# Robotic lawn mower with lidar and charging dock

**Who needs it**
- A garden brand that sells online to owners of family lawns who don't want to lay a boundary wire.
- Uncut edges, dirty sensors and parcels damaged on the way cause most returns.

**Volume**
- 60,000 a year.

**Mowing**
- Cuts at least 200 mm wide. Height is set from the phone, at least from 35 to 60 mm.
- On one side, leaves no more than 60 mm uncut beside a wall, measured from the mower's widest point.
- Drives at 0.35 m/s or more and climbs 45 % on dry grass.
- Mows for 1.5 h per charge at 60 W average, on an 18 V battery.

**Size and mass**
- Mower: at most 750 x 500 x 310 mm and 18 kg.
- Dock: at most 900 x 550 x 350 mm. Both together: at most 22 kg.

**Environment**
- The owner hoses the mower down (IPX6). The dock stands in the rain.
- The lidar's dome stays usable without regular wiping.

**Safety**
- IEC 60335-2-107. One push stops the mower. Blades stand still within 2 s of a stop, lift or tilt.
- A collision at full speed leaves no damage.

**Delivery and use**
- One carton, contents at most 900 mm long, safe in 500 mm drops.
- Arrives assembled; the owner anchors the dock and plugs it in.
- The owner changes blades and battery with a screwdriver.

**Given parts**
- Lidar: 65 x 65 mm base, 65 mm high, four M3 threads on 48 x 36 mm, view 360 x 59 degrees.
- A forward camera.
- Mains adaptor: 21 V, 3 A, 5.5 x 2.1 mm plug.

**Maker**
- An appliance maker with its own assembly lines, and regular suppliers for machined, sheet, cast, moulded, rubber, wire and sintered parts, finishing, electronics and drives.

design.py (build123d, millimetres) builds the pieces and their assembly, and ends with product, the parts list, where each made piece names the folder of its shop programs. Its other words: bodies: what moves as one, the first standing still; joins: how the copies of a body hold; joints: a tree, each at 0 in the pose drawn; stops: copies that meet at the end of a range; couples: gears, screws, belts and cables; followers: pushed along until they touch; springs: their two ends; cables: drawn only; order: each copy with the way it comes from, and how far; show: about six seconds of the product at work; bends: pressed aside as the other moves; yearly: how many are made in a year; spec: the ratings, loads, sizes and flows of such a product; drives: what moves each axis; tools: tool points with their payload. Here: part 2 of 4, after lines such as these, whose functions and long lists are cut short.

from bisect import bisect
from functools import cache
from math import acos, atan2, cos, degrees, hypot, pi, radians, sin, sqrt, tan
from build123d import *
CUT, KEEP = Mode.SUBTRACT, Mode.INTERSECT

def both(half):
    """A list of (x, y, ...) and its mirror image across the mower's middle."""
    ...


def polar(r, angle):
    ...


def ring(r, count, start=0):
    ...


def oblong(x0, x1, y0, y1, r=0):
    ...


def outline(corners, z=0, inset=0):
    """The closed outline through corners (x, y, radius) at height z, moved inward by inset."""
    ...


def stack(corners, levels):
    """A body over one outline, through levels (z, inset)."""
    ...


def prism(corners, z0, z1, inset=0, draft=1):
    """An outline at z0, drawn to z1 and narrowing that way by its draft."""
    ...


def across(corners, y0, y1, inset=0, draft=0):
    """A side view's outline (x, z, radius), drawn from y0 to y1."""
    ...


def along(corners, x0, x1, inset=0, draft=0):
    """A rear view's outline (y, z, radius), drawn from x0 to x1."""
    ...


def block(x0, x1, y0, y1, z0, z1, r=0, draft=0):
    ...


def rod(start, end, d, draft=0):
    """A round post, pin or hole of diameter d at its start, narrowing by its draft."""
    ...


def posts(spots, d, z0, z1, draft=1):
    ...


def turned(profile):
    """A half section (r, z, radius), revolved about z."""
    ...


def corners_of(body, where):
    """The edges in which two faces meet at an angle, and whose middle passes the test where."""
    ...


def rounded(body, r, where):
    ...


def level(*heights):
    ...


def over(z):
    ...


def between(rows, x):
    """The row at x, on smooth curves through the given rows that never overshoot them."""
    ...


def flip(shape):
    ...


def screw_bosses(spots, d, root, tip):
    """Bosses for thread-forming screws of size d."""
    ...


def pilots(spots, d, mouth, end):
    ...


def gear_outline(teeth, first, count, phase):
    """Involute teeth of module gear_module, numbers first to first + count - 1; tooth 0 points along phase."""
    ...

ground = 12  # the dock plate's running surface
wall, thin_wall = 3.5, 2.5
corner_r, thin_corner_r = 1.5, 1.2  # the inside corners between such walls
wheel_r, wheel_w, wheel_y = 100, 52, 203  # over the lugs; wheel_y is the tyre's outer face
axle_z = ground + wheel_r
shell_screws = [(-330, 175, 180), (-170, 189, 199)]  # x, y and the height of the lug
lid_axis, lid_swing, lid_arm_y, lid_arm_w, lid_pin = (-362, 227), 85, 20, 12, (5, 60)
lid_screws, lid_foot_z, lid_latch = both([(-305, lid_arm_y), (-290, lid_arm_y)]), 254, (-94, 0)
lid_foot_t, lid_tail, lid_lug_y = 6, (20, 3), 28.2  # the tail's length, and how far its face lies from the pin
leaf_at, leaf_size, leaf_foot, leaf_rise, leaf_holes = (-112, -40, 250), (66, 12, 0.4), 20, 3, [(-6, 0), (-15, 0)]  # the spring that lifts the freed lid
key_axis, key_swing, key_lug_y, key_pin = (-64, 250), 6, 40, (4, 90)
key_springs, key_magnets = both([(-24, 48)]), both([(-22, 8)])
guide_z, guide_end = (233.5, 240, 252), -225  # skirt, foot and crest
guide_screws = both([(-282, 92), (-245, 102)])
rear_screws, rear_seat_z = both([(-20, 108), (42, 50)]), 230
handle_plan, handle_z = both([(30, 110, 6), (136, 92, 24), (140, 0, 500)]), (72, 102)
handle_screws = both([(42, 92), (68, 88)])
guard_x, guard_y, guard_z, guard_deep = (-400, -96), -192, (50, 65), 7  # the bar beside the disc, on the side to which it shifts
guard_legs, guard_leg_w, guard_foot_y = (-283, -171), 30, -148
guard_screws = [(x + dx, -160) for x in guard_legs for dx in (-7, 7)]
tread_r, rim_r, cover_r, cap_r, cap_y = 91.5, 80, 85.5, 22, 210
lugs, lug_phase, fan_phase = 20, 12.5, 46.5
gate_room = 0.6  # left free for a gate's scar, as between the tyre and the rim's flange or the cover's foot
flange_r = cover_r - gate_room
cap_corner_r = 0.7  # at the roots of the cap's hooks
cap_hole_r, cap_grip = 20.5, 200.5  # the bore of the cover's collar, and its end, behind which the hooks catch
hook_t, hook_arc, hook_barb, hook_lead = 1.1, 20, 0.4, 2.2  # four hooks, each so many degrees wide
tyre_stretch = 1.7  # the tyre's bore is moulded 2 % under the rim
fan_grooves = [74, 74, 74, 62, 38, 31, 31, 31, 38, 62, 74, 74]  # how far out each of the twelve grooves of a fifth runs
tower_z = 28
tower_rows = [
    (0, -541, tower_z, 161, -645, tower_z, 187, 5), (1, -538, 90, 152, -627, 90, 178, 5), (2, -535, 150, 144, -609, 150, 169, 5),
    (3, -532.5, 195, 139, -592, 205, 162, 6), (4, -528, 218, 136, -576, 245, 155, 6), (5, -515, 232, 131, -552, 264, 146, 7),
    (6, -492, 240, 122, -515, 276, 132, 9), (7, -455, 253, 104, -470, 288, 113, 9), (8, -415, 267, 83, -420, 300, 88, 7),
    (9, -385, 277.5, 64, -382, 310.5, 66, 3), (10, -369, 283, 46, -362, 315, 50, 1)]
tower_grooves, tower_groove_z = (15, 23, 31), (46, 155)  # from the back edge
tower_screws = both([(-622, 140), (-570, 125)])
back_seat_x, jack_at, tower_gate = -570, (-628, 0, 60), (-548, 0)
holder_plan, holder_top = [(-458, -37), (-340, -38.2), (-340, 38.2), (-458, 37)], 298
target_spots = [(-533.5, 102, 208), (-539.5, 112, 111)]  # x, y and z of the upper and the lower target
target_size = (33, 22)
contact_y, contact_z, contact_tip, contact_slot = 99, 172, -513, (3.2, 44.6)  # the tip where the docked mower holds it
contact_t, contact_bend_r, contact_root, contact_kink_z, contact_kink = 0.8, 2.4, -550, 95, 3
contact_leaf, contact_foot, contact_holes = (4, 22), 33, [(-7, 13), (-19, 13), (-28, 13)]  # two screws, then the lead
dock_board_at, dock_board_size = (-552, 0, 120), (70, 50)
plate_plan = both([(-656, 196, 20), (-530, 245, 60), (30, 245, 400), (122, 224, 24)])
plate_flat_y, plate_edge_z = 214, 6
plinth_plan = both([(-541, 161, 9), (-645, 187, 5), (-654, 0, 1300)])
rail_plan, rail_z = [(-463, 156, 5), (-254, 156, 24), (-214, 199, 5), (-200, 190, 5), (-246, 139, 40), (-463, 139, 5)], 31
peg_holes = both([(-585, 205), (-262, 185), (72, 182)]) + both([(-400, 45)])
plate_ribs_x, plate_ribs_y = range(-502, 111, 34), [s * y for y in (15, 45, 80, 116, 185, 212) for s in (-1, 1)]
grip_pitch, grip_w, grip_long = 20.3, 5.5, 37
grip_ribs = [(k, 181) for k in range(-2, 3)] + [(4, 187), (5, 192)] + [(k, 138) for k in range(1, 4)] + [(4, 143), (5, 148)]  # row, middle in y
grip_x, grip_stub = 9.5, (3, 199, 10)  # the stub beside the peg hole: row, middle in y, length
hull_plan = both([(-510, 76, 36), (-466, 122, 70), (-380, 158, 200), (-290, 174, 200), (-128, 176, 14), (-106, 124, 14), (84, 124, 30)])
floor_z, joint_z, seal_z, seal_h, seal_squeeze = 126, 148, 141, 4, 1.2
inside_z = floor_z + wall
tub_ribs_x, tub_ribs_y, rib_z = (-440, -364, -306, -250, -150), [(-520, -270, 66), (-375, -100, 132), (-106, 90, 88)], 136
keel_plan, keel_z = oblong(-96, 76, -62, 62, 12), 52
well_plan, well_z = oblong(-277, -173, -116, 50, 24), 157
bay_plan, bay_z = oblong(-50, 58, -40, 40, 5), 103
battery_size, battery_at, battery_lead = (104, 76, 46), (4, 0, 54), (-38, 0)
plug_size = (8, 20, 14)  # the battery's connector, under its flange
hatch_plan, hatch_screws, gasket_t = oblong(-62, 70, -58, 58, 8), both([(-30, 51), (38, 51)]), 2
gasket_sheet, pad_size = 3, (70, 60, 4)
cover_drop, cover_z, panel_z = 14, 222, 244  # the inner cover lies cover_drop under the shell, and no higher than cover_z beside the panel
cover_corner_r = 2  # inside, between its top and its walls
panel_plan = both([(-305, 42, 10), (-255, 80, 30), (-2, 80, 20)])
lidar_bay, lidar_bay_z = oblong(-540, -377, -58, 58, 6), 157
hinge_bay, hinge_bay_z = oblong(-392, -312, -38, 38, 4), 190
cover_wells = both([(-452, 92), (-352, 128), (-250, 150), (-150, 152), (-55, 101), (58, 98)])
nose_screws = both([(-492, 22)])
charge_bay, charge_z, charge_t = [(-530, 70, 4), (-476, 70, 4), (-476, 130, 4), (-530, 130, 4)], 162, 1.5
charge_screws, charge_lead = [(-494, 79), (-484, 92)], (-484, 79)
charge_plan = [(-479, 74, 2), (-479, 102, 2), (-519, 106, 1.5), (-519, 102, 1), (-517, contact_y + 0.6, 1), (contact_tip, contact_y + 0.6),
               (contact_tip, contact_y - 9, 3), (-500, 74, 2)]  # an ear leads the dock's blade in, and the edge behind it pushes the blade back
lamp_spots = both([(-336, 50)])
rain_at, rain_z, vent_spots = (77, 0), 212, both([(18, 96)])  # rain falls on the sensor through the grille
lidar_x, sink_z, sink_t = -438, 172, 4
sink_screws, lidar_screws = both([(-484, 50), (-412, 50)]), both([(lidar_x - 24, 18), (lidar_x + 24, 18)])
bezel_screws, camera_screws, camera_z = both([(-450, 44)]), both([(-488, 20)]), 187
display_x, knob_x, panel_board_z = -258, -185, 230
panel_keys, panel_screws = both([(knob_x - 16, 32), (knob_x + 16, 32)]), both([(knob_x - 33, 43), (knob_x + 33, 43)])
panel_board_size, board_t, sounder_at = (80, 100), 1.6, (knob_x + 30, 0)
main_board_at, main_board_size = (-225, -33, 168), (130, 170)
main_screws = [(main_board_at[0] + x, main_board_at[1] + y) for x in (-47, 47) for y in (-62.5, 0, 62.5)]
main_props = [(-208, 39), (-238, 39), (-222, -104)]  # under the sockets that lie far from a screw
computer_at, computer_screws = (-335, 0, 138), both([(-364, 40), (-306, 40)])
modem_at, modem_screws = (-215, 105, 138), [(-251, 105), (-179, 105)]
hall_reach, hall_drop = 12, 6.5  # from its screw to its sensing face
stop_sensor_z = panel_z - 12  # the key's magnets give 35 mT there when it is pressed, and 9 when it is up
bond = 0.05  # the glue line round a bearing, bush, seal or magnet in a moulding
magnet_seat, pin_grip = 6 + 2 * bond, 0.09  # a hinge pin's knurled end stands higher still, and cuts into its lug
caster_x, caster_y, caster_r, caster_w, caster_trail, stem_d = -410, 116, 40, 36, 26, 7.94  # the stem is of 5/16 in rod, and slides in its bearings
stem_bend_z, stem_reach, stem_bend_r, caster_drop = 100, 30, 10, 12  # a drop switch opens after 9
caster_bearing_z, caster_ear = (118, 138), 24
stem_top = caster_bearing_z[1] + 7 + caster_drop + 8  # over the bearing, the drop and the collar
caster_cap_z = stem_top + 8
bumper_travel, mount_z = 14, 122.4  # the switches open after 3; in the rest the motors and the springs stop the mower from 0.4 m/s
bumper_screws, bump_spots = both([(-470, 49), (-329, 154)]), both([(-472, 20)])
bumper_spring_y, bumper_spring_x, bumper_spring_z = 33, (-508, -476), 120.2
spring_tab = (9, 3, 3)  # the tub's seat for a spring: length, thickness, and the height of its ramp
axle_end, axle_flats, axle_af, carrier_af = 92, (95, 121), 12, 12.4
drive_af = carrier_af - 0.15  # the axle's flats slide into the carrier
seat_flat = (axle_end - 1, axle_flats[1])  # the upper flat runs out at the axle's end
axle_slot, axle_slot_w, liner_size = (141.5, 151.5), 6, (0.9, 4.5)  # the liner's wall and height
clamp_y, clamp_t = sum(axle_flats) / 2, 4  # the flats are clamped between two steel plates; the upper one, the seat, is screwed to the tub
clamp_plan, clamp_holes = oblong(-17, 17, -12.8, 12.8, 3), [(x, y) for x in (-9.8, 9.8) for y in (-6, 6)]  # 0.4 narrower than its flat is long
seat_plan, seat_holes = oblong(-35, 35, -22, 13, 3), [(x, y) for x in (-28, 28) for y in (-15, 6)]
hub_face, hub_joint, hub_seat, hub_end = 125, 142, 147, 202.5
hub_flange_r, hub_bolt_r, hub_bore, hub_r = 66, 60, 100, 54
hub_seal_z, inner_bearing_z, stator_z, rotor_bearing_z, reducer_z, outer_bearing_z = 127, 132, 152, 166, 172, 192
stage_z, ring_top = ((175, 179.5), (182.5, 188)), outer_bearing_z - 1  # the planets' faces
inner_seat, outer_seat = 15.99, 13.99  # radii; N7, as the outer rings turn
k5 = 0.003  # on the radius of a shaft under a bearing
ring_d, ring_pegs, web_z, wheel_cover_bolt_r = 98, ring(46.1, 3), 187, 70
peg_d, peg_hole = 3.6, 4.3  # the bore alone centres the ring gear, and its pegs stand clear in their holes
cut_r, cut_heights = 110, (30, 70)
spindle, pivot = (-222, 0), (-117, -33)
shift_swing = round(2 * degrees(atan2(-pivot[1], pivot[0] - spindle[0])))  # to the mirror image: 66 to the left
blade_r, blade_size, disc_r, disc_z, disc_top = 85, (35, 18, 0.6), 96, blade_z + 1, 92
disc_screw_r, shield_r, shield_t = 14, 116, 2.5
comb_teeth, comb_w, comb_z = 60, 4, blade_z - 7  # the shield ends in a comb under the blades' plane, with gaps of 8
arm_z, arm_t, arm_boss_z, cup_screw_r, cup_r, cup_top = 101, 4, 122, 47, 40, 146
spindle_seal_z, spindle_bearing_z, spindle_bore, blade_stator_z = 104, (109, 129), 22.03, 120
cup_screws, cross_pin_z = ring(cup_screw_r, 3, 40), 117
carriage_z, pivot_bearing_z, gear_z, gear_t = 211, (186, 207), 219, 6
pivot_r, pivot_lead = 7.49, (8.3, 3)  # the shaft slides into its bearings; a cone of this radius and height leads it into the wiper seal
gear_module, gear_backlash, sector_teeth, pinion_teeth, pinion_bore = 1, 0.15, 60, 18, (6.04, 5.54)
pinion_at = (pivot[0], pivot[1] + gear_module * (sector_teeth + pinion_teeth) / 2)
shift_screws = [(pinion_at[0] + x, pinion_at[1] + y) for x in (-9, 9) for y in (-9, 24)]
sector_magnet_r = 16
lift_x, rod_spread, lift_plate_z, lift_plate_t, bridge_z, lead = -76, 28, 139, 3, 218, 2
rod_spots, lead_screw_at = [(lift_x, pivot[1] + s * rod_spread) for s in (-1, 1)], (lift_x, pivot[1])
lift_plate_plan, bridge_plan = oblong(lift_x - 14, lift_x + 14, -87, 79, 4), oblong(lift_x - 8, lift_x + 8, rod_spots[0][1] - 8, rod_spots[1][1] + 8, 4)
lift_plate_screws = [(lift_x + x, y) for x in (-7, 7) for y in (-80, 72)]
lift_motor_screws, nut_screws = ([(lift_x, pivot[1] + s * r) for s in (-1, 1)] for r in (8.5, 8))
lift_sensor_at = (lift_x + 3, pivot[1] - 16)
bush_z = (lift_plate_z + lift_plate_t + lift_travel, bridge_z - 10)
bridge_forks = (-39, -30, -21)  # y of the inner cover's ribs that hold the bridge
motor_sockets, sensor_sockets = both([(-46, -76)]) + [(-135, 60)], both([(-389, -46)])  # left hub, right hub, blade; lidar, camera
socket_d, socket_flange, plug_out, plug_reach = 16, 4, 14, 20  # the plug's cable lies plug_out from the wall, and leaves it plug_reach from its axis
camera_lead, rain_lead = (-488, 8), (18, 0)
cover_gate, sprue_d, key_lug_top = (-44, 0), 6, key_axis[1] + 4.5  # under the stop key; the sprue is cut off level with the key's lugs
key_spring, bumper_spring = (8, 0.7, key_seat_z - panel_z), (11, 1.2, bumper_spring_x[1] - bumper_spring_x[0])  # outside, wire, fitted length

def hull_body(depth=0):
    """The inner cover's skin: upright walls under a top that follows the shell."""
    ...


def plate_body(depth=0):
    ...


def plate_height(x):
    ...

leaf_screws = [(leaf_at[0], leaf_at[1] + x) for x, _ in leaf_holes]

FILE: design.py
def make_side_guard():
    """A channel that keeps toes from the shifted disc."""
    (x0, x1), (low, top), half = guard_x, guard_z, guard_leg_w / 2
    legs = [corner for x in reversed(guard_legs) for corner in ((x + half, top, 4), (x + half, floor_z), (x - half, floor_z), (x - half, top, 4))]
    side, back = [(x0, low, 5), (x1, low, 5), (x1, top, 5), *legs, (x0, top, 5)], guard_y + guard_deep
    with BuildPart() as guard:
        add(across(side, guard_y, back, 0, 1))
        add(rounded(across(side, back, guard_y + thin_wall, thin_wall - 0.2, 1), thin_corner_r, lambda p: p.Y < guard_y + wall), mode=CUT)
        for x in guard_legs:
            add(across(oblong(x - half, x + half, floor_z - wall - 0.3, floor_z + 1), guard_y, guard_foot_y, 0, 0.55))
            for edge in (x - half, x + half - thin_wall):
                gusset = along([(guard_y, floor_z - 22), (back, floor_z - 22), (guard_foot_y, floor_z - 2), (guard_y, floor_z - 2)], edge - 1, edge + thin_wall + 1)
                add(gusset & across(oblong(edge, edge + thin_wall, 90, floor_z), guard_y, guard_foot_y, 0, 0.55))
        fillet(corners_of(guard.part, lambda p: 0 < floor_z - p.Z < wall + 0.5 and back < p.Y < guard_foot_y - 15 and min(abs(p.X - x) for x in guard_legs) < half - 2), thin_corner_r)  # under the feet
        add([block(x0, x1, guard_y - 1, 0, floor_z, floor_z + 2)] + posts(guard_screws, 4, floor_z - 5, floor_z, 0), mode=CUT)
    return guard.part


# ---------------------------------------------------------------- Chassis

bump_sensors = [(x + hall_reach, y) for x, y in bump_spots]
lift_sensors = both([(caster_x, caster_y - hall_reach)])
stop_sensors = [(x, y + (hall_reach if y > 0 else -hall_reach)) for x, y in reversed(key_magnets)]
caster_spots = both([(caster_x, caster_y)])
caster_screws = both([(caster_x + x, caster_y + y) for x, y in ring(caster_ear, 2, 45)])
seat_screws, seat_z = both([(x, clamp_y + y) for x, y in seat_holes]), axle_z + axle_af / 2


def spring_tabs():
    """Each pushes its spring off the end of the skirt's pocket with a ramp."""
    x, low, (long, thick, ramp) = bumper_spring_x[1], bumper_spring_z - bumper_spring[0] / 2, spring_tab
    lead_in = across([(x - 1, low + 1), (x + ramp + 1, low - ramp - 1), (x - 1, low - ramp - 1)], -50, 50)
    return [block(x - 0.06, x + long, y - thick / 2, y + thick / 2, floor_z + 1, low - ramp, draft=0.55) - lead_in for y in (-bumper_spring_y, bumper_spring_y)]


def plug_body(grow=0):
    long, wide, deep = plug_size
    return block(-long / 2 - grow, long / 2 + grow, -wide / 2 - grow, wide / 2 + grow, 0, -deep, 1.5)


def socket_holes(spots, z):
    """A flat keeps each socket from turning."""
    return [Pos(*spot) * d_section(socket_d + 0.2, socket_d - 0.8, z, z + wall, 0.6) for spot in spots]


def make_chassis_tub():
    outer_r, at_caster = corner_r + wall, lambda p: hypot(p.X - caster_x, abs(p.Y) - caster_y) < 18
    with BuildPart() as ribs:
        add([block(x - 1.1, x + 1.1, -200, 200, floor_z + 2, rib_z, draft=0.6) for x in tub_ribs_x]
            + [block(x0, x1, s * y - 1.1, s * y + 1.1, floor_z + 2, rib_z, draft=0.6) for x0, x1, y in tub_ribs_y for s in (-1, 1)])
        add(prism(hull_plan, floor_z, joint_z, 5, 0), mode=KEEP)
        add(prism(well_plan, floor_z, well_z, 1), mode=CUT)
    with BuildPart() as tub:
        add(prism(hull_plan, joint_z, seal_z - 2.6, -3.2))
        add([rounded(prism(hull_plan, seal_z - 2, floor_z, 3.1), outer_r, level(floor_z)), rounded(prism(keel_plan, floor_z + 1, keel_z, draft=1.5), outer_r, level(keel_z))])
        fillet(corners_of(tub.part, level(floor_z)), corner_r)
        add(rounded(prism(hull_plan, joint_z, inside_z, 6.1), corner_r, level(inside_z)), mode=CUT)
        add(prism(keel_plan, inside_z + 9, keel_z + wall, wall - 0.2, 1.5), mode=CUT)
        fillet(corners_of(tub.part, level(inside_z)), outer_r)
        add(prism(hull_plan, joint_z, seal_z, -0.7, 0.6) - prism(hull_plan, seal_z - 1, joint_z + 1, 3.3, 0.6), mode=CUT)  # the seal's groove
        # Domes over the blade motor, the battery and the casters
        domes = [prism(well_plan, floor_z + 1, well_z), prism(bay_plan, keel_z + 1, bay_z + wall, -wall - 1)] + posts(caster_spots, 35.5, floor_z + 1, caster_cap_z)
        hollows = [prism(well_plan, floor_z, well_z - wall, wall), prism(bay_plan, keel_z, bay_z, -1)] + posts(caster_spots, 29.5, floor_z, caster_cap_z - wall)
        add([rounded(dome, outer_r, over(dome.center().Z + 5)) for dome in domes])
        add([rounded(hollow, corner_r, over(hollow.center().Z + 5)) for hollow in hollows], mode=CUT)
        fillet(corners_of(tub.part, lambda p: level(inside_z)(p) and at_caster(p)), thin_corner_r)
        fillet(corners_of(tub.part, level(inside_z, keel_z + wall)), corner_r)
        fillet(corners_of(tub.part, lambda p: level(floor_z)(p) and not at_caster(p)), outer_r)
        add(ribs.part)
        # Bosses inside
        add(screw_bosses(cover_wells + nose_screws, 3.5, floor_z + 1, joint_z) + screw_bosses(lift_plate_screws, 3.5, floor_z + 1, lift_plate_z)
            + screw_bosses(computer_screws + modem_screws, 2.9, floor_z + 1, computer_at[2]) + screw_bosses(main_screws, 2.9, well_z - 3, main_board_at[2])
            + screw_bosses(bump_sensors, 2.9, floor_z + 1, inside_z + hall_drop) + screw_bosses(lift_sensors, 2.9, caster_cap_z - 2, caster_cap_z + hall_drop)
            + screw_bosses(caster_screws, 3.5, floor_z + 1, 139) + screw_bosses(hatch_screws, 3.5, keel_z + 1, keel_z + 12)
            + screw_bosses(bumper_screws, 3.2, floor_z + 1, 137) + screw_bosses(guard_screws, 3.5, floor_z + 1, 139) + screw_bosses(seat_screws, 4.2, floor_z + 3, 138) + posts([pivot], 32, floor_z + 1, inside_z + 7, 0.6)
            + [block(x - 4, x + 4, y - 1.1, y + 1.1, well_z - 1, main_board_at[2], draft=0.6) for x, y in main_props])
        # Bosses and spring seats underneath
        add(screw_bosses(seat_screws, 4.2, floor_z + 3, seat_z + clamp_t) + screw_bosses(handle_screws, 4.2, floor_z + 1, handle_z[1]) + posts(bumper_screws, 7.6, floor_z + 1, mount_z, 0.6) + spring_tabs())
        add(pilots(cover_wells + nose_screws, 3.5, joint_z, inside_z) + pilots(lift_plate_screws, 3.5, lift_plate_z, inside_z - 1)
            + pilots(computer_screws + modem_screws, 2.9, computer_at[2], inside_z - 0.5) + pilots(main_screws, 2.9, main_board_at[2], well_z)
            + pilots(bump_sensors, 2.9, inside_z + hall_drop, inside_z - 1.2) + pilots(lift_sensors, 2.9, caster_cap_z + hall_drop, caster_cap_z - 1.2)
            + pilots(caster_screws + guard_screws, 3.5, floor_z, 137) + pilots(hatch_screws, 3.5, keel_z, keel_z + 10) + pilots(bumper_screws, 3.5, mount_z, 135)
            + pilots(seat_screws, 4.2, seat_z + clamp_t, 135.5) + pilots(handle_screws, 4.2, handle_z[1], floor_z), mode=CUT)
        add(posts([pivot], 26 + 2 * bond, inside_z, inside_z + 7, 0) + posts([pivot], 22, floor_z, inside_z + 1, 0), mode=CUT)
        add(socket_holes(motor_sockets, floor_z) + [Pos(*battery_lead, bay_z + wall) * plug_body(bond)], mode=CUT)
    return tub.part


def make_hull_seal():
    """Sponge cord, laid into the groove with its ends bonded."""
    with BuildPart() as seal:
        add(prism(hull_plan, seal_z, seal_z + seal_h, -0.7, 0))
        add(prism(hull_plan, seal_z, seal_z + seal_h, 3.3, 0), mode=CUT)
    return seal.part


def cover_pockets(grow=0):
    """The bays of the lidar, the hinge and the charging plates, seen from above."""
    bays = [(lidar_bay, lidar_bay_z), (hinge_bay, hinge_bay_z), (charge_bay, charge_z), ([(x, -y, r) for x, y, r in charge_bay], charge_z)]
    return [rounded(stack(plan, [(z - grow, -grow), (235, -grow - (235 - z) / 50)]), corner_r + grow, level(z - grow)) for plan, z in bays]


def panel_body(depth=0):
    return rounded(prism(panel_plan, 205 - depth, panel_z - depth, depth, 1.5), corner_r + wall - depth, level(panel_z - depth))


def cover_body(depth=0):
    """The skin with the panel on it. Each corner is rounded, on its outside by one wall more."""
    skin = rounded(hull_body(depth), cover_corner_r + wall - depth, over(joint_z))
    return rounded(skin + panel_body(depth), corner_r + depth, level(cover_z - depth))


def shell_lug(x, y, z):
    """A bracket outside the wall, with a gusset at each side."""
    gusset = lambda side: along([(y - 17, z - 18), (y - 12.5, z - 18), (y + 5, z - 2), (y - 17, z - 2)], x + side * 6, x + side * 8)
    return block(x - 8, x + 8, y - 18, y + 6, z - wall, z, 2).fuse(gusset(-1), gusset(1))


def lid_stop():
    x, z = lid_axis
    tip = [Vector(x, z) + Vector(*polar(r, 180 + lid_swing)) + Vector(*polar(lid_tail[1], 270 + lid_swing)) for r in (lid_tail[0] - 4, lid_tail[0] + 0.5)]
    profile = [(tip[0].X, tip[0].Y), (tip[1].X, tip[1].Y), (tip[1].X - 0.3, hinge_bay_z - 1), (tip[0].X + 3.3, hinge_bay_z - 1), (tip[0].X + 3, tip[0].Y)]
    return across(profile, -lid_lug_y, lid_lug_y)


def bridge_fork(y):
    """A rib that comes down over the lift's bridge, and takes a knock on the cutter off the rods' feet."""
    (x0, *_), (x1, *_), tip, top = bridge_plan[0], bridge_plan[1], bridge_z - 2, bridge_z + lift_plate_t + 0.3
    slot = [(x0 - 2.1, tip - 1), (x0 - 0.1, bridge_z + 0.5), (x0 - 0.1, top), (x1 + 0.1, top), (x1 + 0.1, bridge_z + 0.5), (x1 + 2.1, tip - 1)]
    return block(x0 - 8, x1 + 8, y - 1.2, y + 1.2, panel_z - 2, tip, draft=0.6) - across(slot, y - 2, y + 2)


def make_inner_cover():
    lugs = [shell_lug(*spot) for spot in shell_screws]
    with BuildPart() as wells:
        add([rod((x, y, 226), (x, y, joint_z), 18.5, 1) for x, y in cover_wells] + posts([rain_at], 8, rain_z, rain_z - 10) + posts(rear_screws, 8, cover_z, cover_z - 4.5))
        add(hull_body(wall / 2), mode=KEEP)
    with BuildPart() as cover:
        add(cover_body())
        add([*lugs, *map(flip, lugs)])
        add(cover_pockets(), mode=CUT)
        add(rounded(cover_body(wall).cut(*cover_pockets(wall)), corner_r, over(joint_z)), mode=CUT)
        add(wells.part)
        fillet(corners_of(cover.part, lambda p: p.Z > joint_z + 1 and any(abs(hypot(p.X - x, p.Y - y) - 9) < 0.7 for x, y in cover_wells)), thin_corner_r)
        # On top: hinge lugs, seats and bosses
        add([prism(oblong(lid_axis[0] - 5.5, lid_axis[0] + 11, y - 1.9, y + 1.9), hinge_bay_z - 1, lid_axis[1] + 5, draft=0.6) for y in (-lid_lug_y, lid_lug_y)] + [lid_stop()]
            + [prism(oblong(key_axis[0] - 6, key_axis[0] + 6, y - 1.6, y + 1.6), panel_z - 1, key_lug_top, draft=0.6) for y in (-43.8, 43.8)]
            + posts([cover_gate], sprue_d, panel_z - 1, key_lug_top, 1) + posts(key_springs, 6, panel_z - 1, panel_z + 4, 0.6) + posts([lid_latch], 10.6, panel_z - 1, panel_z + 3, 0.6)
            + screw_bosses(guide_screws, 2.9, cover_z - 2, guide_z[0]) + screw_bosses(rear_screws, 3.5, cover_z - 2, rear_seat_z)
            + screw_bosses(sink_screws, 3.5, lidar_bay_z - 1, sink_z) + screw_bosses([rain_at], 2.9, rain_z - 8, rain_z) + screw_bosses(leaf_screws, 2.9, panel_z - 1, leaf_at[2]))
        # Underneath
        add(screw_bosses(panel_screws, 2.9, panel_z - 2, panel_board_z + board_t) + screw_bosses(stop_sensors, 2.9, panel_z - 2, stop_sensor_z) + [bridge_fork(y) for y in bridge_forks]
            + screw_bosses(both(charge_screws), 2.9, charge_z - 2, charge_z - 11) + posts(nose_screws, 15, lidar_bay_z - 1, joint_z))
        add([rod((x, y, 226), (x, y, joint_z + wall), 13, 1) for x, y in cover_wells] + posts(nose_screws, 10, lidar_bay_z, joint_z + wall)
            + posts(cover_wells + nose_screws, 4, joint_z, joint_z + 4, 0) + [hole for x, y, z in shell_screws for hole in posts(both([(x, y)]), 4, z - wall, z, 0)], mode=CUT)
        add(pilots(guide_screws, 2.9, guide_z[0], cover_z) + pilots(rear_screws, 3.5, rear_seat_z, cover_z - 2.3) + pilots(sink_screws, 3.5, sink_z, lidar_bay_z)
            + pilots([rain_at], 2.9, rain_z, rain_z - 7.7) + pilots(leaf_screws, 2.9, leaf_at[2], leaf_at[2] - 7) + pilots(panel_screws, 2.9, panel_board_z + board_t, panel_z - wall)
            + pilots(stop_sensors, 2.9, stop_sensor_z, panel_z - wall) + pilots(both(charge_screws), 2.9, charge_z, charge_z - 9.2)
            + posts([lid_latch], magnet_seat, panel_z + 3, panel_z, 0) + posts(key_springs, 3, panel_z + 4, panel_z, 0.6), mode=CUT)
        # Display, knob, keys, lamps, cables, vents and sounder
        add([block(display_x - 22.5, display_x + 22.5, -31.5, 31.5, panel_z - wall, panel_z)] + posts([(knob_x, 0)], 7.4, panel_z - wall, panel_z, 0)
            + posts(panel_keys, 11.6, panel_z - wall, panel_z, 0) + posts(lamp_spots, 5.1, cover_z - 5, cover_z, 0) + posts(both([charge_lead]), 5, charge_z - wall, charge_z, 0)
            + socket_holes(sensor_sockets, lidar_bay_z - wall) + posts([rain_lead] + vent_spots, 10, cover_z - wall, cover_z, 0)
            + posts([sounder_at], 6, panel_z - wall, panel_z, 0), mode=CUT)
        add([rod((x, -length / 2 - 5, z), (x, length / 2 + 5, z), d - pin_grip) for (x, z), (d, length) in ((lid_axis, lid_pin), (key_axis, key_pin))], mode=CUT)
    return cover.part


def make_battery_hatch():
    top, long, wide = keel_z - gasket_t, battery_size[0] / 2, battery_size[1] / 2
    with BuildPart() as hatch:
        add(prism(hatch_plan, top, top - wall))
        add([block(x - 1.1, x + 1.1, -wide - 1, wide + 1, top - 1, battery_at[2], draft=1) for x in range(-40, 49, 22)] + posts(hatch_screws, 7, top - 1, keel_z))
        add([block(x - 7, x + 7, s * wide, s * (wide + 2.2), top - 1, top + 15, draft=0.6) for x in (-18, 26) for s in (-1, 1)]
            + [block(battery_at[0] + s * long, battery_at[0] + s * (long + 2.2), -12, 12, top - 1, top + 15, draft=0.6) for s in (-1, 1)])  # lugs that locate the battery
        add(posts(hatch_screws, 4, top - wall, keel_z, 0), mode=CUT)
    return hatch.part


def gasket_plan(grow):
    (x0, y0, r), _, (x1, y1, _), _ = bay_plan
    return oblong(x0 - grow, x1 + grow, y0 - grow, y1 + grow, r + grow)


def make_hatch_gasket():
    with BuildPart() as gasket:
        with BuildSketch():
            add(Face(outline(gasket_plan(6.5))))
            add(Face(outline(gasket_plan(1.5))), mode=CUT)
        extrude(amount=gasket_sheet)
    return gasket.part


def make_battery_pad():
    with BuildPart() as pad:
        with BuildSketch():
            RectangleRounded(*pad_size[:2], 5)
        extrude(amount=pad_size[2])
    return pad.part


def make_heat_sink():
    top = sink_z + sink_t
    with BuildPart() as sink:
        add(prism(oblong(-508, -400, -55, 55, 8), top, sink_z, draft=1.5))
        add([block(-503, -408, y - 1.3, y + 1.3, sink_z + 1, sink_z - 12, draft=2) for y in (-38, -31, -12, -4, 4, 12, 31, 38)]
            + [block(x0, x1, y - 1.2, y + 1.2, top - 1, top + 6, draft=2) for x0, x1 in ((-476, -458), (-442, -420)) for y in (-52, -46, -40, 40, 46, 52)])
        add(posts(bezel_screws + camera_screws, 7.5, sink_z + 1, sink_z - 5, 2))
        add(posts(sink_screws, 4.2, sink_z, top, 2.5) + posts(lidar_screws, 3.7, sink_z, top, 2.5) + posts(bezel_screws + camera_screws, 3, top, sink_z - 5, 0)
            + [block(-515, camera_lead[0] + 2.3, camera_lead[1] - 2.3, camera_lead[1] + 2.3, sink_z, top, 2, 3)], mode=CUT)  # the camera's lead is laid in from the front
    return sink.part


def make_charging_plate():
    with BuildPart() as plate:
        with BuildSketch():
            add(Face(outline(charge_plan)))
            with Locations(charge_screws):
                Circle(1.65, mode=CUT)
            with Locations(charge_lead):
                Circle(1.6, mode=CUT)
        extrude(amount=charge_t)
    return plate.part


def make_keypad():
    top = panel_z - wall
    with BuildPart() as pad:
        add(block(knob_x - 25, knob_x + 25, -41, 41, top, top - 1.5, 6))
        add(posts(panel_keys, 11, top, panel_z + 1.5, 2) + posts(panel_keys, 4, top - 1, panel_board_z + board_t + 5.2, 2))
        add(posts(both([(knob_x, 25), (knob_x, 37)]), 5, top - 1, panel_board_z + board_t, 2))  # feet on the board
        add(posts([(knob_x, 0)], 24, top - 2, top + 1, 0), mode=CUT)
    return pad.part


def d_section(d, across_flat, z0, z1, draft=0):
    """A shaft or bore with one flat, which faces +x."""
    return rod((0, 0, z0), (0, 0, z1), d, draft) & block(-d, across_flat - d / 2, -d, d, z0, z1, draft=draft)


def make_knob():
    with BuildPart() as knob:
        add(turned([(0, 0), (16, 0), (15.6, 12), (14, 14), (0, 14)]))
        add(turned([(4.9, 0), (13.7, 0), (13.3, 11.8, 1.1), (5.1, 11.8, 1.1)]), mode=CUT)
        add(rod((0, 0, 6.2), (0, 0, 11.8), 5.92) + rod((0, 0, 0), (0, 0, 6.2), 6.6, 1), mode=CUT)
    return knob.part


def board(size, holes, slots=()):
    with BuildPart() as bare:
        with BuildSketch():
            RectangleRounded(*size, 3)
            with Locations(holes):
                Circle(1.6, mode=CUT)
            for slot in slots:
                with Locations(slot):
                    SlotOverall(2.8, 1.5, mode=CUT)
        extrude(amount=board_t)
    return bare.part


main_holes = [(x - main_board_at[0], y - main_board_at[1]) for x, y in main_screws]
panel_holes = [(x - knob_x, y) for x, y in panel_screws]
dock_holes = [(-29, -19), (29, -19), (29, 19), (-29, 19)]


def make_main_board():
    return board(main_board_size, main_holes)


def make_panel_board():
    return board(panel_board_size, panel_holes, both([(0, 5.6)]))  # the slots take the encoder's lugs


def make_dock_board():
    return board(dock_board_size, dock_holes)


# ---------------------------------------------------------------- Drive wheels, about z, which points outward along the axle

hub_screws, rim_screws, wheel_cover_screws = ring(hub_bolt_r, 5, fan_phase), ring(hub_bolt_r, 5, fan_phase + 36), ring(wheel_cover_bolt_r, 5, fan_phase)
tyre_in, tyre_mid, rim_top = wheel_y - wheel_w, wheel_y - wheel_w / 2, wheel_y - 10


def tyre_keys(grow=0):
    return [Rot(0, 0, 36 * k) * block(rim_r - 2 - 10 * grow, rim_r + 2.4 + grow, -1.6 - grow, 1.6 + grow, tyre_in + 2, rim_top - 0.5 + 6 * grow, draft=0.6) for k in range(10)]


def make_tyre():
    lug = [(tread_r - 1, -4.2), (wheel_r, -1.3), (wheel_r, 1.3), (tread_r - 1, 4.2)]
    with BuildPart() as tyre:
        add(turned([(rim_r - tyre_stretch, tyre_in + 2.5), (cover_r + 0.2, tyre_in + 2.5), (cover_r + 0.2, tyre_in), (tread_r, tyre_in), (tread_r + 0.4, tyre_mid), (tread_r, wheel_y),
                    (cover_r + 0.2, wheel_y), (cover_r + gate_room, rim_top), (rim_r - 0.4 - tyre_stretch, rim_top)]))
        add([Rot(0, 0, lug_phase + 360 * (k + stagger) / lugs) * Solid.make_loft([outline(lug, tyre_mid), outline([(min(x, wheel_r - 0.4), y * 0.9) for x, y in lug], end)], ruled=True)
             for k in range(lugs) for stagger, end in ((0, wheel_y), (0.5, tyre_in))])
        add(tyre_keys(0.1), mode=CUT)
    return tyre.part


def make_rim():
    with BuildPart() as rim:
        add(turned([(rim_r - 3.4, tyre_in), (flange_r, tyre_in), (flange_r, tyre_in + 2.5), (rim_r, tyre_in + 2.5, thin_corner_r), (rim_r - 0.4, rim_top - 0.1), (rim_r - 3.4, rim_top - 0.1),
                    (rim_r - 3.6, web_z + wall, corner_r), (hub_r + 0.2, web_z + wall), (hub_r + 0.2, web_z), (rim_r - 3.8, web_z, corner_r)]))
        add(tyre_keys() + posts(rim_screws, 10.4, web_z + 1, hub_seat, 0.6))
        add([Rot(0, 0, fan_phase + 18 + 36 * k) * block(hub_r + 1.5, rim_r - 2.5, -1.3, 1.3, web_z + 1, tyre_in + 6, draft=0.6) for k in range(10)])
        add(pilots(rim_screws, 4.2, hub_seat, hub_seat + 13) + posts(rim_screws, 5, web_z + wall, hub_seat + 13, 0.6) + posts(wheel_cover_screws, 4, web_z, web_z + wall, 0), mode=CUT)
    return rim.part


def wheel_cover_z(r):
    """The face of the wheel cover is a shallow cone."""
    return wheel_y + (cap_y - 1.6 - wheel_y) * (cover_r - 4 - r) / (cover_r - 4 - cap_r)


def wheel_hollows(depth=0):
    """Five faceted hollows between the fans."""
    edge, hollows = cover_r - 4, []
    for k in range(5):
        points = [(57, 0, wheel_cover_z(57)), (*polar(edge, -21.6), wheel_y), (edge, 0, wheel_y - 6.5), (*polar(edge, 21.6), wheel_y)]
        apex, left, deep, right = (Vector(p) - Vector(0, 0, depth) for p in points)
        mouth = [apex + (p + (p - deep) * (depth / 10) - apex) * 1.6 for p in (left, deep, right)]  # on the back the facets run on into the cone
        mouth += [mouth[2] + Vector(0, 0, 12), mouth[0] + Vector(0, 0, 12)]
        walls = [[apex, a, b] for a, b in zip(mouth, mouth[1:] + mouth[:1])] + [mouth[:3], [mouth[0], *mouth[2:]]]
        hollows.append(Rot(0, 0, fan_phase + 36 + 72 * k) * Solid(Shell([Face(Wire.make_polygon(w)) for w in walls])).fix())
    return hollows


def wheel_cover_face(depth=0):
    edge = cover_r - 4
    cone = turned([(0, 185), (edge + 1 + depth, 185), (edge + 1 + depth, wheel_cover_z(edge + 1 + depth) - depth), (cap_r, cap_y - 1.6 - depth), (0, cap_y - 1.6 - depth)])
    return cone.cut(*wheel_hollows(depth))


def fan_groove(k):
    end, start = fan_grooves[k % 12], cap_r + 0.6
    cut = lambda r, half, deep: Wire.make_polygon([(r, y, wheel_cover_z(r) + z) for y, z in ((-half, 0.3), (-half + 0.25, -deep), (half - 0.25, -deep), (half, 0.3))])
    return Rot(0, 0, fan_phase + 6 * k) * Solid.make_loft([cut(start, 0.7, 1.1), cut(end, 1.8 if end > 70 else 0.7, 1.3 if end > 70 else 0.5)], ruled=True)


def make_wheel_cover():
    edge, seat = cover_r - 4, cap_y - 1.6
    with BuildPart() as bosses:
        add(screw_bosses(wheel_cover_screws, 3.3, wheel_y, web_z + wall))
    with BuildPart() as back:
        add(wheel_cover_face(thin_wall) & rod((0, 0, 185), (0, 0, cap_y), 2 * edge + 0.7, 0.6))
        fillet([e for e in back.edges() if 60 < hypot((e @ 0.5).X, (e @ 0.5).Y) < edge - 2 and e.length < 45], 6)  # the facets' ridges
        fillet(corners_of(back.part, lambda p: p.Z > rim_top and hypot(p.X, p.Y) > edge), thin_corner_r)
        add(rod((0, 0, 185), (0, 0, rim_top), 2 * cover_r))
    with BuildPart() as cover:
        add([wheel_cover_face(), turned([(edge + 0.1, rim_top), (cover_r - 0.1, rim_top), (cover_r - 0.3, wheel_y), (edge + 0.1, wheel_y + 0.2), (edge, wheel_y - 5)])])
        add(back.part, mode=CUT)
        add([bosses.part, rod((0, 0, seat - thin_wall), (0, 0, cap_grip), 2 * cap_r, 0.6)])
        add([fan_groove(k) for k in range(60)], mode=CUT)
        add(turned([(0, cap_grip), (cap_hole_r, cap_grip), (cap_hole_r + 0.1, seat - 0.6), (cap_hole_r + 0.7, seat), (0, seat)]), mode=CUT)  # its chamfer leads the cap in
        add(pilots(wheel_cover_screws, 3.5, web_z + wall, wheel_y - 1), mode=CUT)
    return cover.part


def hook_gap(k):
    half = (90 - hook_arc) / 2
    return Rot(0, 0, 90 * k) * prism([(0, 0), polar(cover_r, -half), polar(cover_r, half)], cap_grip - hook_lead, cap_y - 1.6)


def make_wheel_cap():
    seat, back, barb, tip = cap_y - 1.6, cap_hole_r - 0.05, cap_hole_r + hook_barb, cap_grip - hook_lead
    with BuildPart() as cap:
        add(turned([(0, cap_y), (cap_r - 0.4, cap_y), (cap_r, seat), (back, seat, cap_corner_r), (back, cap_grip - 0.05), (barb, cap_grip - 0.05), (barb, cap_grip - 0.4),
                    (back - 0.1, tip), (back - hook_t + 0.1, tip), (back - hook_t, seat, cap_corner_r), (0, seat)]))
        add([hook_gap(k) for k in range(4)], mode=CUT)  # the hooks that are left snap behind the cover's collar
    return cap.part


def make_hub_shell():
    """The turning case of the hub motor.."""
    with BuildPart() as shell:
        add(turned([(hub_bore / 2, hub_joint), (hub_flange_r, hub_joint), (hub_flange_r - 0.2, hub_seat), (hub_r + 0.8, hub_seat), (hub_r - 0.2, ring_top + 3), (hub_r - 3, ring_top + 5.5),
                    (19, ring_top + 5.5), (18, hub_end), (0, hub_end), (0, hub_end - 1.7), (11, hub_end - 1.7), (11, outer_bearing_z + 8), (outer_seat, outer_bearing_z + 8), (outer_seat, outer_bearing_z + 0.5),
                    (14.5, outer_bearing_z), (18, outer_bearing_z), (18.2, ring_top + 1.5), (ring_d / 2 - 3, ring_top + 1.5), (ring_d / 2 - 3, ring_top), (ring_d / 2, ring_top),
                    (ring_d / 2, reducer_z), (hub_bore / 2, reducer_z - 2)]))
        add(posts(hub_screws, 4, hub_joint, hub_seat, 0) + posts(rim_screws, 4.5, hub_joint, hub_seat, 0) + posts(ring_pegs, peg_hole, ring_top, ring_top + 2.8, 2.5), mode=CUT)
    return shell.part


def make_hub_cover():
    top = inner_bearing_z + 9
    with BuildPart() as cover:
        add(turned([(9, hub_face), (17, hub_face), (20.5, inner_bearing_z), (20.7, hub_joint - 4), (hub_flange_r - 0.2, hub_joint - 4), (hub_flange_r, hub_joint), (54.3, hub_joint),
                    (54.3, hub_joint - 1.5), (51.5, hub_joint - 1.5), (51.5, hub_joint), (hub_bore / 2 - 0.02, hub_joint), (hub_bore / 2 - 0.02, hub_joint + 3.5), (hub_bore / 2 - 0.5, hub_joint + 4),
                    (46.8, hub_joint + 4), (46.5, top + 0.5), (16.5, top + 0.5), (inner_seat, top), (inner_seat, inner_bearing_z), (13, inner_bearing_z), (13, hub_seal_z), (9, hub_seal_z)]))
        add(posts(hub_screws + rim_screws, 4.5, hub_joint - 4, hub_joint, 0), mode=CUT)
    return cover.part


axle_top = outer_bearing_z + 8
axle_steps = [(15, axle_end), (20, inner_bearing_z + 9), (17, stator_z), (15, rotor_bearing_z), (12, outer_bearing_z)]  # diameter, and where it begins

def make_hub_axle():
    """Hollow for the motor's cable."""
    with BuildPart() as axle:
        add(turned([(3.5, axle_end), (7, axle_end), (7.5 + k5, axle_end + 0.5), (7.5 + k5, axle_steps[1][1]), (10, axle_steps[1][1]), (10, stator_z), (8.5, stator_z), (8.5, rotor_bearing_z - 0.5),
                    (8.2, rotor_bearing_z), (7.5 + k5, rotor_bearing_z), (7.5 + k5, outer_bearing_z - 0.5), (7, outer_bearing_z), (6 + k5, outer_bearing_z), (6 + k5, axle_top - 0.5),
                    (5.5, axle_top), (0, axle_top), (0, stator_z + 1.3), (3.5, stator_z)]))
        add([block(-10, 10, s * axle_af / 2, s * 10, *ends) for s, ends in ((1, seat_flat), (-1, axle_flats))], mode=CUT)
        add([block(-10, 10, s * drive_af / 2, s * 10, stage_z[1][1], axle_top) for s in (-1, 1)], mode=CUT)
        add(across(oblong(-axle_slot_w / 2, axle_slot_w / 2, *axle_slot, axle_slot_w / 2 - 0.01), 0, 12), mode=CUT)
    return axle.part


def make_slot_liner():
    """Keeps the motor's cable off the edges of the axle's slot.."""
    thick, high = liner_size
    with BuildPart() as liner:
        with BuildSketch():
            SlotOverall(axle_slot[1] - axle_slot[0] + 0.2, axle_slot_w + 0.2, rotation=90)
            SlotOverall(axle_slot[1] - axle_slot[0] - 2 * thick, axle_slot_w - 2 * thick, rotation=90, mode=CUT)
        extrude(amount=high)
    return liner.part


def make_axle_clamp():
    with BuildPart() as clamp:
        with BuildSketch():
            add(Face(outline(clamp_plan)))
            with Locations(clamp_holes):
                Circle(2.3, mode=CUT)
        extrude(amount=clamp_t)
    return clamp.part


def make_axle_seat():
    """Tapped M4 for the clamp.."""
    with BuildPart() as seat:
        with BuildSketch():
            add(Face(outline(seat_plan)))
            for spots, d in ((seat_holes, 4.6), (clamp_holes, 4)):
                with Locations(spots):
                    Circle(d / 2, mode=CUT)
        extrude(amount=clamp_t)
    return seat.part


# ---------------------------------------------------------------- Casters, about their swivel axis

caster_axle_z = ground + caster_r


def stem_points():
    return [Vector(p) for p in ((0, 0, stem_top), (0, 0, stem_bend_z), (0, stem_reach, stem_bend_z), (caster_trail, stem_reach, caster_axle_z), (caster_trail, -caster_w / 2 - 1, caster_axle_z))]


def make_caster_stem():
    with BuildPart() as stem:
        with BuildLine():
            FilletPolyline(*stem_points(), radius=stem_bend_r)
        with BuildSketch(Plane.XY.offset(stem_top)):
            Circle(stem_d / 2)
        sweep()
    return stem.part


def make_caster_housing():
    (low, high), seat = caster_bearing_z, 11 + bond
    with BuildPart() as housing:
        add(turned([(seat + 0.4, low), (13.7, low), (13.8, floor_z - wall), (13.8, floor_z), (13.45, high + 7), (seat + 0.4, high + 7), (seat, high + 6.5), (seat, high), (9.8, high),
                    (9.55, low + 7), (seat, low + 7), (seat, low + 0.5)]))
        with BuildSketch(Plane.XY.offset(floor_z - wall)):
            SlotCenterToCenter(2 * caster_ear, 12)
            Circle(18)
            Circle(12, mode=CUT)
            with GridLocations(2 * caster_ear, 0, 2, 1):
                Circle(2, mode=CUT)
        extrude(amount=wall)
    return housing.part


caster_rim_r = caster_r - 6


def make_caster_wheel():
    half, r = caster_w / 2 - 1, caster_rim_r
    side = [(4.25, 10), (7.1, 10), (7.3, 1.5), (r - 3, 1.5), (r - 2.7, half), (r - 0.2, half)]
    with BuildPart() as wheel:
        add(turned([*side, (r, 0), *((r, -z) for r, z in reversed(side)), (4.1, 0)]))
        add([Rot(0, 0, 60 * k) * block(6.5, r - 2, -1.1, 1.1, 0, s * 9, draft=1) for k in range(6) for s in (-1, 1)])
    return wheel.part


def make_caster_tyre():
    half, r = caster_w / 2, caster_rim_r
    with BuildPart() as tyre:
        with BuildSketch(Plane.XZ):
            with BuildLine():
                Polyline((r + 2, half), (r - 2, half), (r - 2, half - 1), (r - 0.2, half - 1), (r, 0), (r - 0.2, 1 - half), (r - 2, 1 - half), (r - 2, -half), (r + 2, -half))
                ThreePointArc((r + 2, -half), (caster_r, 0), (r + 2, half))
            make_face()
        revolve(axis=Axis.Z)
    return tyre.part


# ---------------------------------------------------------------- Cutter, about the spindle

arm_pivot = (pivot[0] - spindle[0], pivot[1] - spindle[1])
blade_spots, disc_screws = ring(blade_r, 3), ring(disc_screw_r, 3, 60)
arm_top = arm_z + arm_t


def make_blade():
    length, width, thick = blade_size
    with BuildPart() as blade:
        with BuildSketch():
            with Locations((cut_r - blade_r - length / 2, 0)):
                RectangleRounded(length, width, 1)
            Circle(3.1, mode=CUT)
        extrude(amount=thick)
        add([along([(s * width / 2, 0), (s * (width / 2 + 1), 0), (s * (width / 2 + 1), 1), (s * (width / 2 - 1 / tan(radians(20))), 1)], -20, 40) for s in (-1, 1)], mode=CUT)
    return blade.part


def make_blade_disc():
    with BuildPart() as disc:
        add(turned([(6.1, disc_top), (42, disc_top), (70, disc_z + wall), (disc_r - 0.2, disc_z + wall), (disc_r, disc_z), (69.4, disc_z), (41.4, disc_top - wall), (6.1, disc_top - wall)]))
        add(posts(blade_spots, 11, disc_z + 1, disc_top + 0.5))
        add(posts(blade_spots, 5, disc_z, disc_z + 6, 0) + posts(blade_spots, 4.4, disc_z + 6, disc_top + 0.5, 0) + posts(disc_screws, 4.5, disc_top - wall, disc_top, 0), mode=CUT)
    return disc.part


def make_disc_hub():
    with BuildPart() as hub:
        add(turned([(0, disc_top - wall), (6, disc_top - wall), (6, disc_top), (20, disc_top), (20, disc_top + 5), (0, disc_top + 5)]))
        add([d_section(8.04, 7.04, disc_top - wall, disc_top + 5)] + posts(disc_screws, 4, disc_top, disc_top + 5, 0), mode=CUT)
    return hub.part


shaft_foot, shaft_top = disc_top - wall + 0.5, cup_top - 4
sleeve_z, sleeve_d, flat_end = disc_top + 5, 12, disc_top + 5.5  # the spindle's screw clamps hub, sleeve and lower bearing against the shaft's collar; the flat only drives


def make_blade_shaft():
    (low, high), seat = spindle_bearing_z, 4 + k5
    with BuildPart() as shaft:
        add(turned([(2, shaft_foot), (3.6, shaft_foot), (seat, shaft_foot + 0.4), (seat, low + 7), (5.5, low + 7), (5.5, high), (seat, high), (seat, shaft_top - 0.4), (3.6, shaft_top), (0, shaft_top),
                    (0, shaft_foot + 14), (1.65, shaft_foot + 13), (1.65, shaft_foot + 10), (2, shaft_foot + 10)]))
        add(block(3, 5, -5, 5, shaft_foot, flat_end), mode=CUT)
    return shaft.part


def make_blade_shield():
    top, low = arm_z, arm_z - shield_t
    with BuildPart() as shield:
        add(turned([(22, top), (shield_r - 6, top), (shield_r - 1, top - 5), (shield_r, disc_z + 1), (shield_r - shield_t, disc_z + 1), (shield_r - 3.4, top - 6), (shield_r - 7, low),
                    (56, low), (55.8, disc_top + 1), (54, disc_top + 1), (53.8, low), (24.2, low), (24, disc_top + 1), (22, disc_top + 1)]))  # two rings keep grass from the shaft
        tooth = block(shield_r - shield_t + 0.1, shield_r - 0.1, -comb_w / 2, comb_w / 2, disc_z + 1, comb_z, draft=1)
        add([Rot(0, 0, 360 * (k + 0.5) / comb_teeth) * tooth for k in range(comb_teeth)])
        add(posts(cup_screws, 4, low, top, 0), mode=CUT)
    return shield.part


def arm_plan(inset=0):
    """The hull of a large circle round the spindle and a small one round the pivot."""
    big, small, reach, aim = 56 - inset, 18.5 - inset, hypot(*arm_pivot), degrees(atan2(arm_pivot[1], arm_pivot[0]))
    side, end = degrees(acos((big - small) / reach)), Vector(arm_pivot)
    return Wire([Edge.make_three_point_arc(*(polar(big, aim + a) for a in (side, 180, -side))), Edge.make_line(polar(big, aim - side), end + Vector(polar(small, aim - side))),
                 Edge.make_three_point_arc(*(end + Vector(polar(small, aim + a)) for a in (-side, 0, side))), Edge.make_line(end + Vector(polar(small, aim + side)), polar(big, aim + side))])


def make_cutter_arm():
    low, high = spindle_bearing_z
    aim = degrees(atan2(arm_pivot[1], arm_pivot[0]))
    with BuildPart() as arm:
        add(Solid.make_loft([Pos(0, 0, arm_z) * arm_plan(), Pos(0, 0, 112) * arm_plan(0.35)], ruled=True))
        add(Solid.make_loft([Pos(0, 0, arm_top) * arm_plan(3.4), Pos(0, 0, 112) * arm_plan(3)], ruled=True), mode=CUT)
        add([turned([(0, arm_top), (16.6, arm_top), (16.2, blade_stator_z), (14.5, blade_stator_z), (14.5, high + 6.5), (14, high + 7), (0, high + 7)]),
             turned([(34.2, arm_top), (37.3, arm_top), (37.1, arm_top + 3), (34.5, arm_top + 3)]),  # the cup's pilot
             Rot(0, 0, aim) * block(52.5, 103, -1.7, 1.7, arm_top, 112, draft=2)] + posts([arm_pivot], 24, arm_top, arm_boss_z, 1.5))
        add([turned([(0, arm_z), (7, arm_z), (7, spindle_seal_z), (9, spindle_seal_z), (9, low), (spindle_bore / 2, low), (spindle_bore / 2, high + 7), (0, high + 7)]),
             turned([(11.4, arm_z), (11.8, low - 2.5), (13.6, low - 2.5), (14, arm_z)]), turned([(38, arm_top), (38.1, arm_top - 1.5), (40.7, arm_top - 1.5), (40.8, arm_top)])], mode=CUT)
        add(posts([arm_pivot], 14, arm_z, arm_boss_z, 0) + posts(cup_screws, 4.3, arm_top, arm_z, 2.5) + posts([polar(70, aim + a) for a in (-12, 12)], 8, arm_top, arm_z, 2.5), mode=CUT)
        add(rod((arm_pivot[0], arm_pivot[1] - 15, cross_pin_z), (arm_pivot[0], arm_pivot[1] + 15, cross_pin_z), 4), mode=CUT)
    return arm.part


cup_lead_z = 115  # under the Hall board, which keeps the lead from the rotor


def make_motor_cup():
    with BuildPart() as cup:
        add(turned([(0, cup_top), (cup_r - 3, cup_top), (cup_r - 0.6, cup_top - 2.4), (cup_r, arm_top + wall), (cup_r + 3, arm_top + wall), (cup_r + 3, arm_top), (cup_r - 2.5, arm_top),
                    (cup_r - 3.1, cup_top - 3.4), (cup_r - 4, cup_top - 2.5), (0, cup_top - 2.5)]))
        add(screw_bosses(cup_screws, 3.5, arm_top, arm_top + 13) + [Rot(0, 0, a) * block(cup_r - 1.5, cup_screw_r - 2, -1.1, 1.1, arm_top, arm_top + 12, draft=0.6) for a in (40, 160, 280)])
        add(pilots(cup_screws, 3.5, arm_top, arm_top + 13) + [rod((0, 30, cup_lead_z), (0, 45, cup_lead_z), 7)], mode=CUT)
    return cup.part


pivot_top = gear_z + gear_t - 0.5


def make_pivot_shaft():
    shoulder = pivot_bearing_z[0]
    with BuildPart() as shaft:
        add(turned([(0, arm_z + 1), (6.5, arm_z + 1), (7.02, arm_z + 2), (7.02, arm_boss_z), (9, arm_boss_z), (9, shoulder - pivot_lead[1]), (pivot_lead[0], shoulder), (pivot_r, shoulder),
                    (pivot_r, pivot_top - 1), (pivot_r - 1, pivot_top), (2.5, pivot_top), (2.5, pivot_top - 12), (2.1, pivot_top - 12), (2.1, pivot_top - 15), (0, pivot_top - 16.2)]))
        add([block(5.5, 10, -10, 10, carriage_z + wall, pivot_top), rod((0, -10, cross_pin_z), (0, 10, cross_pin_z), 4)], mode=CUT)
    return shaft.part


sector_magnet = (pivot[0], pivot[1] - sector_magnet_r)
shift_sensor_at = (sector_magnet[0] - hall_reach, sector_magnet[1])
lift_magnet = (lift_sensor_at[0] + hall_reach, lift_sensor_at[1])
spacer_web = (198.5, 201.5)  # keeps the spacer between the pivot's bearings centred until the shaft comes
sector_from, sector_to = 45, 99  # the sector's flanks, in degrees
sector_window = polar(19, (sector_from + sector_to) / 2)
sector_stops = [Vector(pivot) + Vector(polar(19, a)) + Vector(polar(3.5, a + s * 90)) for a, s in ((sector_from, -1), (sector_to + shift_swing, 1))]


def make_carriage():
    top, low, seat, bore = carriage_z + wall, pivot_bearing_z[0], 14 + bond, 6 + bond
    with BuildPart() as carriage:
        add(prism(oblong(-140, -54, -73, 36, 8), top, carriage_z))
        add(posts([pivot], 34.8, carriage_z, low) + posts(rod_spots, 18.2, carriage_z, bush_z[0]) + posts(rod_spots, 17.8, top, bridge_z))
        add([Pos(*pivot) * Rot(0, 0, s * degrees(atan2(rod_spread, lift_x - pivot[0]))) * block(15.5, 42.5, -1.2, 1.2, carriage_z, low + 9, draft=0.6) for s in (-1, 1)])
        add(screw_bosses([shift_sensor_at], 2.9, top, gear_z + gear_t + 1 + hall_drop) + posts([(p.X, p.Y) for p in sector_stops], 7.1, top, gear_z + 4, 0.6))
        add([Pos(*pivot) * turned([(0, low), (14.4, low), (seat, low + 0.5), (seat, low + 7), (13.2, low + 7), (13.1, spacer_web[0]), (9.8, spacer_web[0]), (9.8, spacer_web[1]),
                                   (13.1, spacer_web[1]), (13.2, pivot_bearing_z[1]), (seat, pivot_bearing_z[1]), (seat, top - 0.5), (14.4, top), (0, top)])]
            + [Pos(*spot) * turned([(0, bush_z[0]), (6.3, bush_z[0]), (bore, bush_z[0] + 3.2), (bore, bush_z[0] + 10), (5, bush_z[0] + 10), (5.3, bush_z[1]), (bore, bush_z[1]),
                                    (bore, bridge_z - 3.2), (6.3, bridge_z), (0, bridge_z)])
               for spot in rod_spots], mode=CUT)
        add(posts([lead_screw_at, pinion_at], 9, carriage_z, top, 0) + posts(shift_screws + nut_screws, 3.4, carriage_z, top, 0) + posts([lift_magnet], magnet_seat, carriage_z, top, 0)
            + pilots([shift_sensor_at], 2.9, gear_z + gear_t + 1 + hall_drop, top) + posts([(p.X, p.Y) for p in sector_stops], 2.6, gear_z + 4, top, 0.6), mode=CUT)
    return carriage.part


def sector_face():
    teeth = gear_outline(sector_teeth, -7, 9, 90)
    root = gear_module * (sector_teeth / 2 - 1.25)
    back = [teeth[-1] @ 1, polar(root, sector_to), polar(12, sector_to), (-12, 3), (-12, -4), (-6, -12), (-6, -22), (6, -22), (6, -12), (12, -4), (12, 3), polar(12, sector_from), polar(root, sector_from), teeth[0] @ 0]
    return Face(Wire([*teeth, *(Edge.make_line(a, b) for a, b in zip(back, back[1:]))]))


def make_shift_sector():
    with BuildPart() as sector:
        extrude(sector_face(), amount=gear_t, dir=(0, 0, 1))
        add([d_section(15.04, 13.04, 0, gear_t)] + posts([(0, -sector_magnet_r)], magnet_seat, 0, gear_t, 0) + posts([sector_window], 8, 0, gear_t, 0), mode=CUT)
    return sector.part


def pinion_face():
    teeth = gear_outline(pinion_teeth, 0, pinion_teeth, 0)
    return Face(Wire([*teeth, Edge.make_line(teeth[-1] @ 1, teeth[0] @ 0)]))


def make_shift_pinion():
    with BuildPart() as pinion:
        extrude(pinion_face(), amount=gear_t + 1, dir=(0, 0, 1))
        add(d_section(*pinion_bore, 0, gear_t + 1), mode=CUT)
    return pinion.part


rod_length = bridge_z - lift_plate_z - lift_plate_t


def make_guide_rod():
    end = [(0, 14), (1.65, 13), (1.65, 10), (2, 10), (2, 0), (3.6, 0), (3.98, 0.4)]
    with BuildPart() as guide:
        add(turned(end + [(r, rod_length - z) for r, z in reversed(end)]))
    return guide.part


def make_lift_plate():
    with BuildPart() as plate:
        with BuildSketch():
            add(Face(outline(lift_plate_plan)))
            for spots, d in ((rod_spots, 4.4), ([lead_screw_at], 7.2), (lift_motor_screws, 3.4), (lift_plate_screws, 4)):
                with Locations(spots):
                    Circle(d / 2, mode=CUT)
        extrude(amount=lift_plate_t)
    return plate.part


def make_lift_bridge():
    with BuildPart() as bridge:
        with BuildSketch():
            add(Face(outline(bridge_plan)))
            for spots, d in ((rod_spots, 4.4), ([lead_screw_at], 6.3), ([lift_sensor_at], 3)):
                with Locations(spots):
                    Circle(d / 2, mode=CUT)
        extrude(amount=lift_plate_t)
    return bridge.part


# ---------------------------------------------------------------- Dock


def plinth(depth=0):
    return stack(plinth_plan, [(4 - 2 * depth, depth - 19), (19 - depth, depth - 5), (tower_z - depth, 0.8 * depth - 0.5)]) & prism(plate_plan, -5, 40, depth + 0.5, 0.6)


def guide_rails(depth=0):
    plan = [(x, y, max(r, 8)) for x, y, r in rail_plan] if depth else rail_plan
    rail = stack(plan, [(6 - 2 * depth, 0.9 * depth - 1), (rail_z - depth, 0.9 * depth + 3.6)])
    rail = (rounded(rail, thin_corner_r, level(rail_z - depth)) if depth else rail) & across([(-470, -10), (-449, rail_z + 1), (-244, rail_z + 1, 30), (-190, 14), (-190, -10)], 100, 220, depth)
    return [rail, flip(rail)]


def plate_room(depth=wall):
    return rounded(plate_body(depth), corner_r, over(0)).fuse(rounded(plinth(depth), corner_r, level(tower_z - depth)), *guide_rails(depth))


def grip_pair(row, y, long=grip_long):
    x = grip_x + row * grip_pitch
    return [block(x - grip_w / 2, x + grip_w / 2, s * (y - long / 2), s * (y + long / 2), plate_height(x) - 0.8, plate_height(x) + 3, 2, 14) for s in (-1, 1)]


def make_dock_plate():
    with BuildPart() as ribs:
        add(plate_room(wall / 2) & block(-520, 130, -250, 250, 0, rail_z))
        xs, ys = [-540, *plate_ribs_x, 135], [-255, *sorted(plate_ribs_y), 255]
        add([block(x0 + 0.85, x1 - 0.85, y0 + 0.85, y1 - 0.85, 0, rail_z, draft=0.6) for x0, x1 in zip(xs, xs[1:]) for y0, y1 in zip(ys, ys[1:])], mode=CUT)
        add([rod((x, y, plate_height(x) - 1.5), (x, y, 0), 28, 3) for x, y in peg_holes])
    with BuildPart() as plate:
        add(plate_body())
        add(guide_rails())
        fillet(corners_of(plate.part, lambda p: level(ground)(p) and abs(p.Y) < plate_flat_y), corner_r)
        add(plinth())
        add(plate_room(), mode=CUT)
        add([ribs.part] + [rib for row in [*grip_ribs, grip_stub] for rib in grip_pair(*row)] + screw_bosses(tower_screws, 4.2, tower_z - 1, tower_z - 15))
        add([rod((x, y, 20), (x, y, wall), 23, 3) for x, y in peg_holes] + posts(peg_holes, 11, 0, wall + 1, 0) + pilots(tower_screws, 4.2, tower_z, tower_z - 15), mode=CUT)
        add(block(116, 125, -2.5, 2.5, -1, 3.4), mode=CUT)  # drain
        add(posts([tower_gate], 8, tower_z, tower_z - 0.6, 10), mode=CUT)  # room for the scar of the tower's gate
    return plate.part


def tower_groove(back):
    """A slanted groove in the tower's flank; one of its sides lies along x, so that it leaves the mould."""
    sections = []
    for z in (tower_groove_z[0], sum(tower_groove_z) / 2, tower_groove_z[1]):
        _, fx, _, fw, bx, _, bw, _ = between(tower_rows, (z - tower_z) / 61)
        x = bx + back
        y = bw + (fw - bw) * back / (fx - bx)
        sections.append(Wire.make_polygon([(x - 0.6, y + 2, z), (x, y - 1.1, z), (x + 9, y - 1.3, z), (x + 9, y + 2, z)]))
    return Solid.make_loft(sections)


def target_place(k, side):
    x, y, z = target_spots[k]
    return Plane((x, side * y, z), x_dir=(0, 1, 0), z_dir=(1, 0, 0)).location


def target_pads(grow, z0, z1):
    long, high = target_size
    return [target_place(k, s) * prism(oblong(-long / 2, long / 2, -high / 2, high / 2, 5), z0, z1, -grow, 1) for k in (0, 1) for s in (-1, 1)]


def holder_window(inset=0, draft=0):
    return prism(holder_plan, 248, holder_top - inset, inset, draft)


def dock_board_screws():
    return [(y, dock_board_at[2] + z) for y, z in dock_holes]


def x_posts(spots, d, x0, x1, draft):
    return [rod((x0, y, z), (x1, y, z), d, draft) for y, z in spots]


def on_contact(side, spot):
    """Where a hole of a contact's foot lies, in y and z."""
    return side * contact_y + contact_t / 2 - spot[1], contact_kink_z + spot[0]


contact_screws = [on_contact(s, spot) for s in (-1, 1) for spot in contact_holes[:2]]


def contact_slots(grow, x0, x1):
    wide, high = contact_slot
    return [along(oblong(y - wide / 2, y + wide / 2, contact_z - high / 2, contact_z + high / 2, 1), x0, x1, -grow, 0.6) for y in (-contact_y, contact_y)]
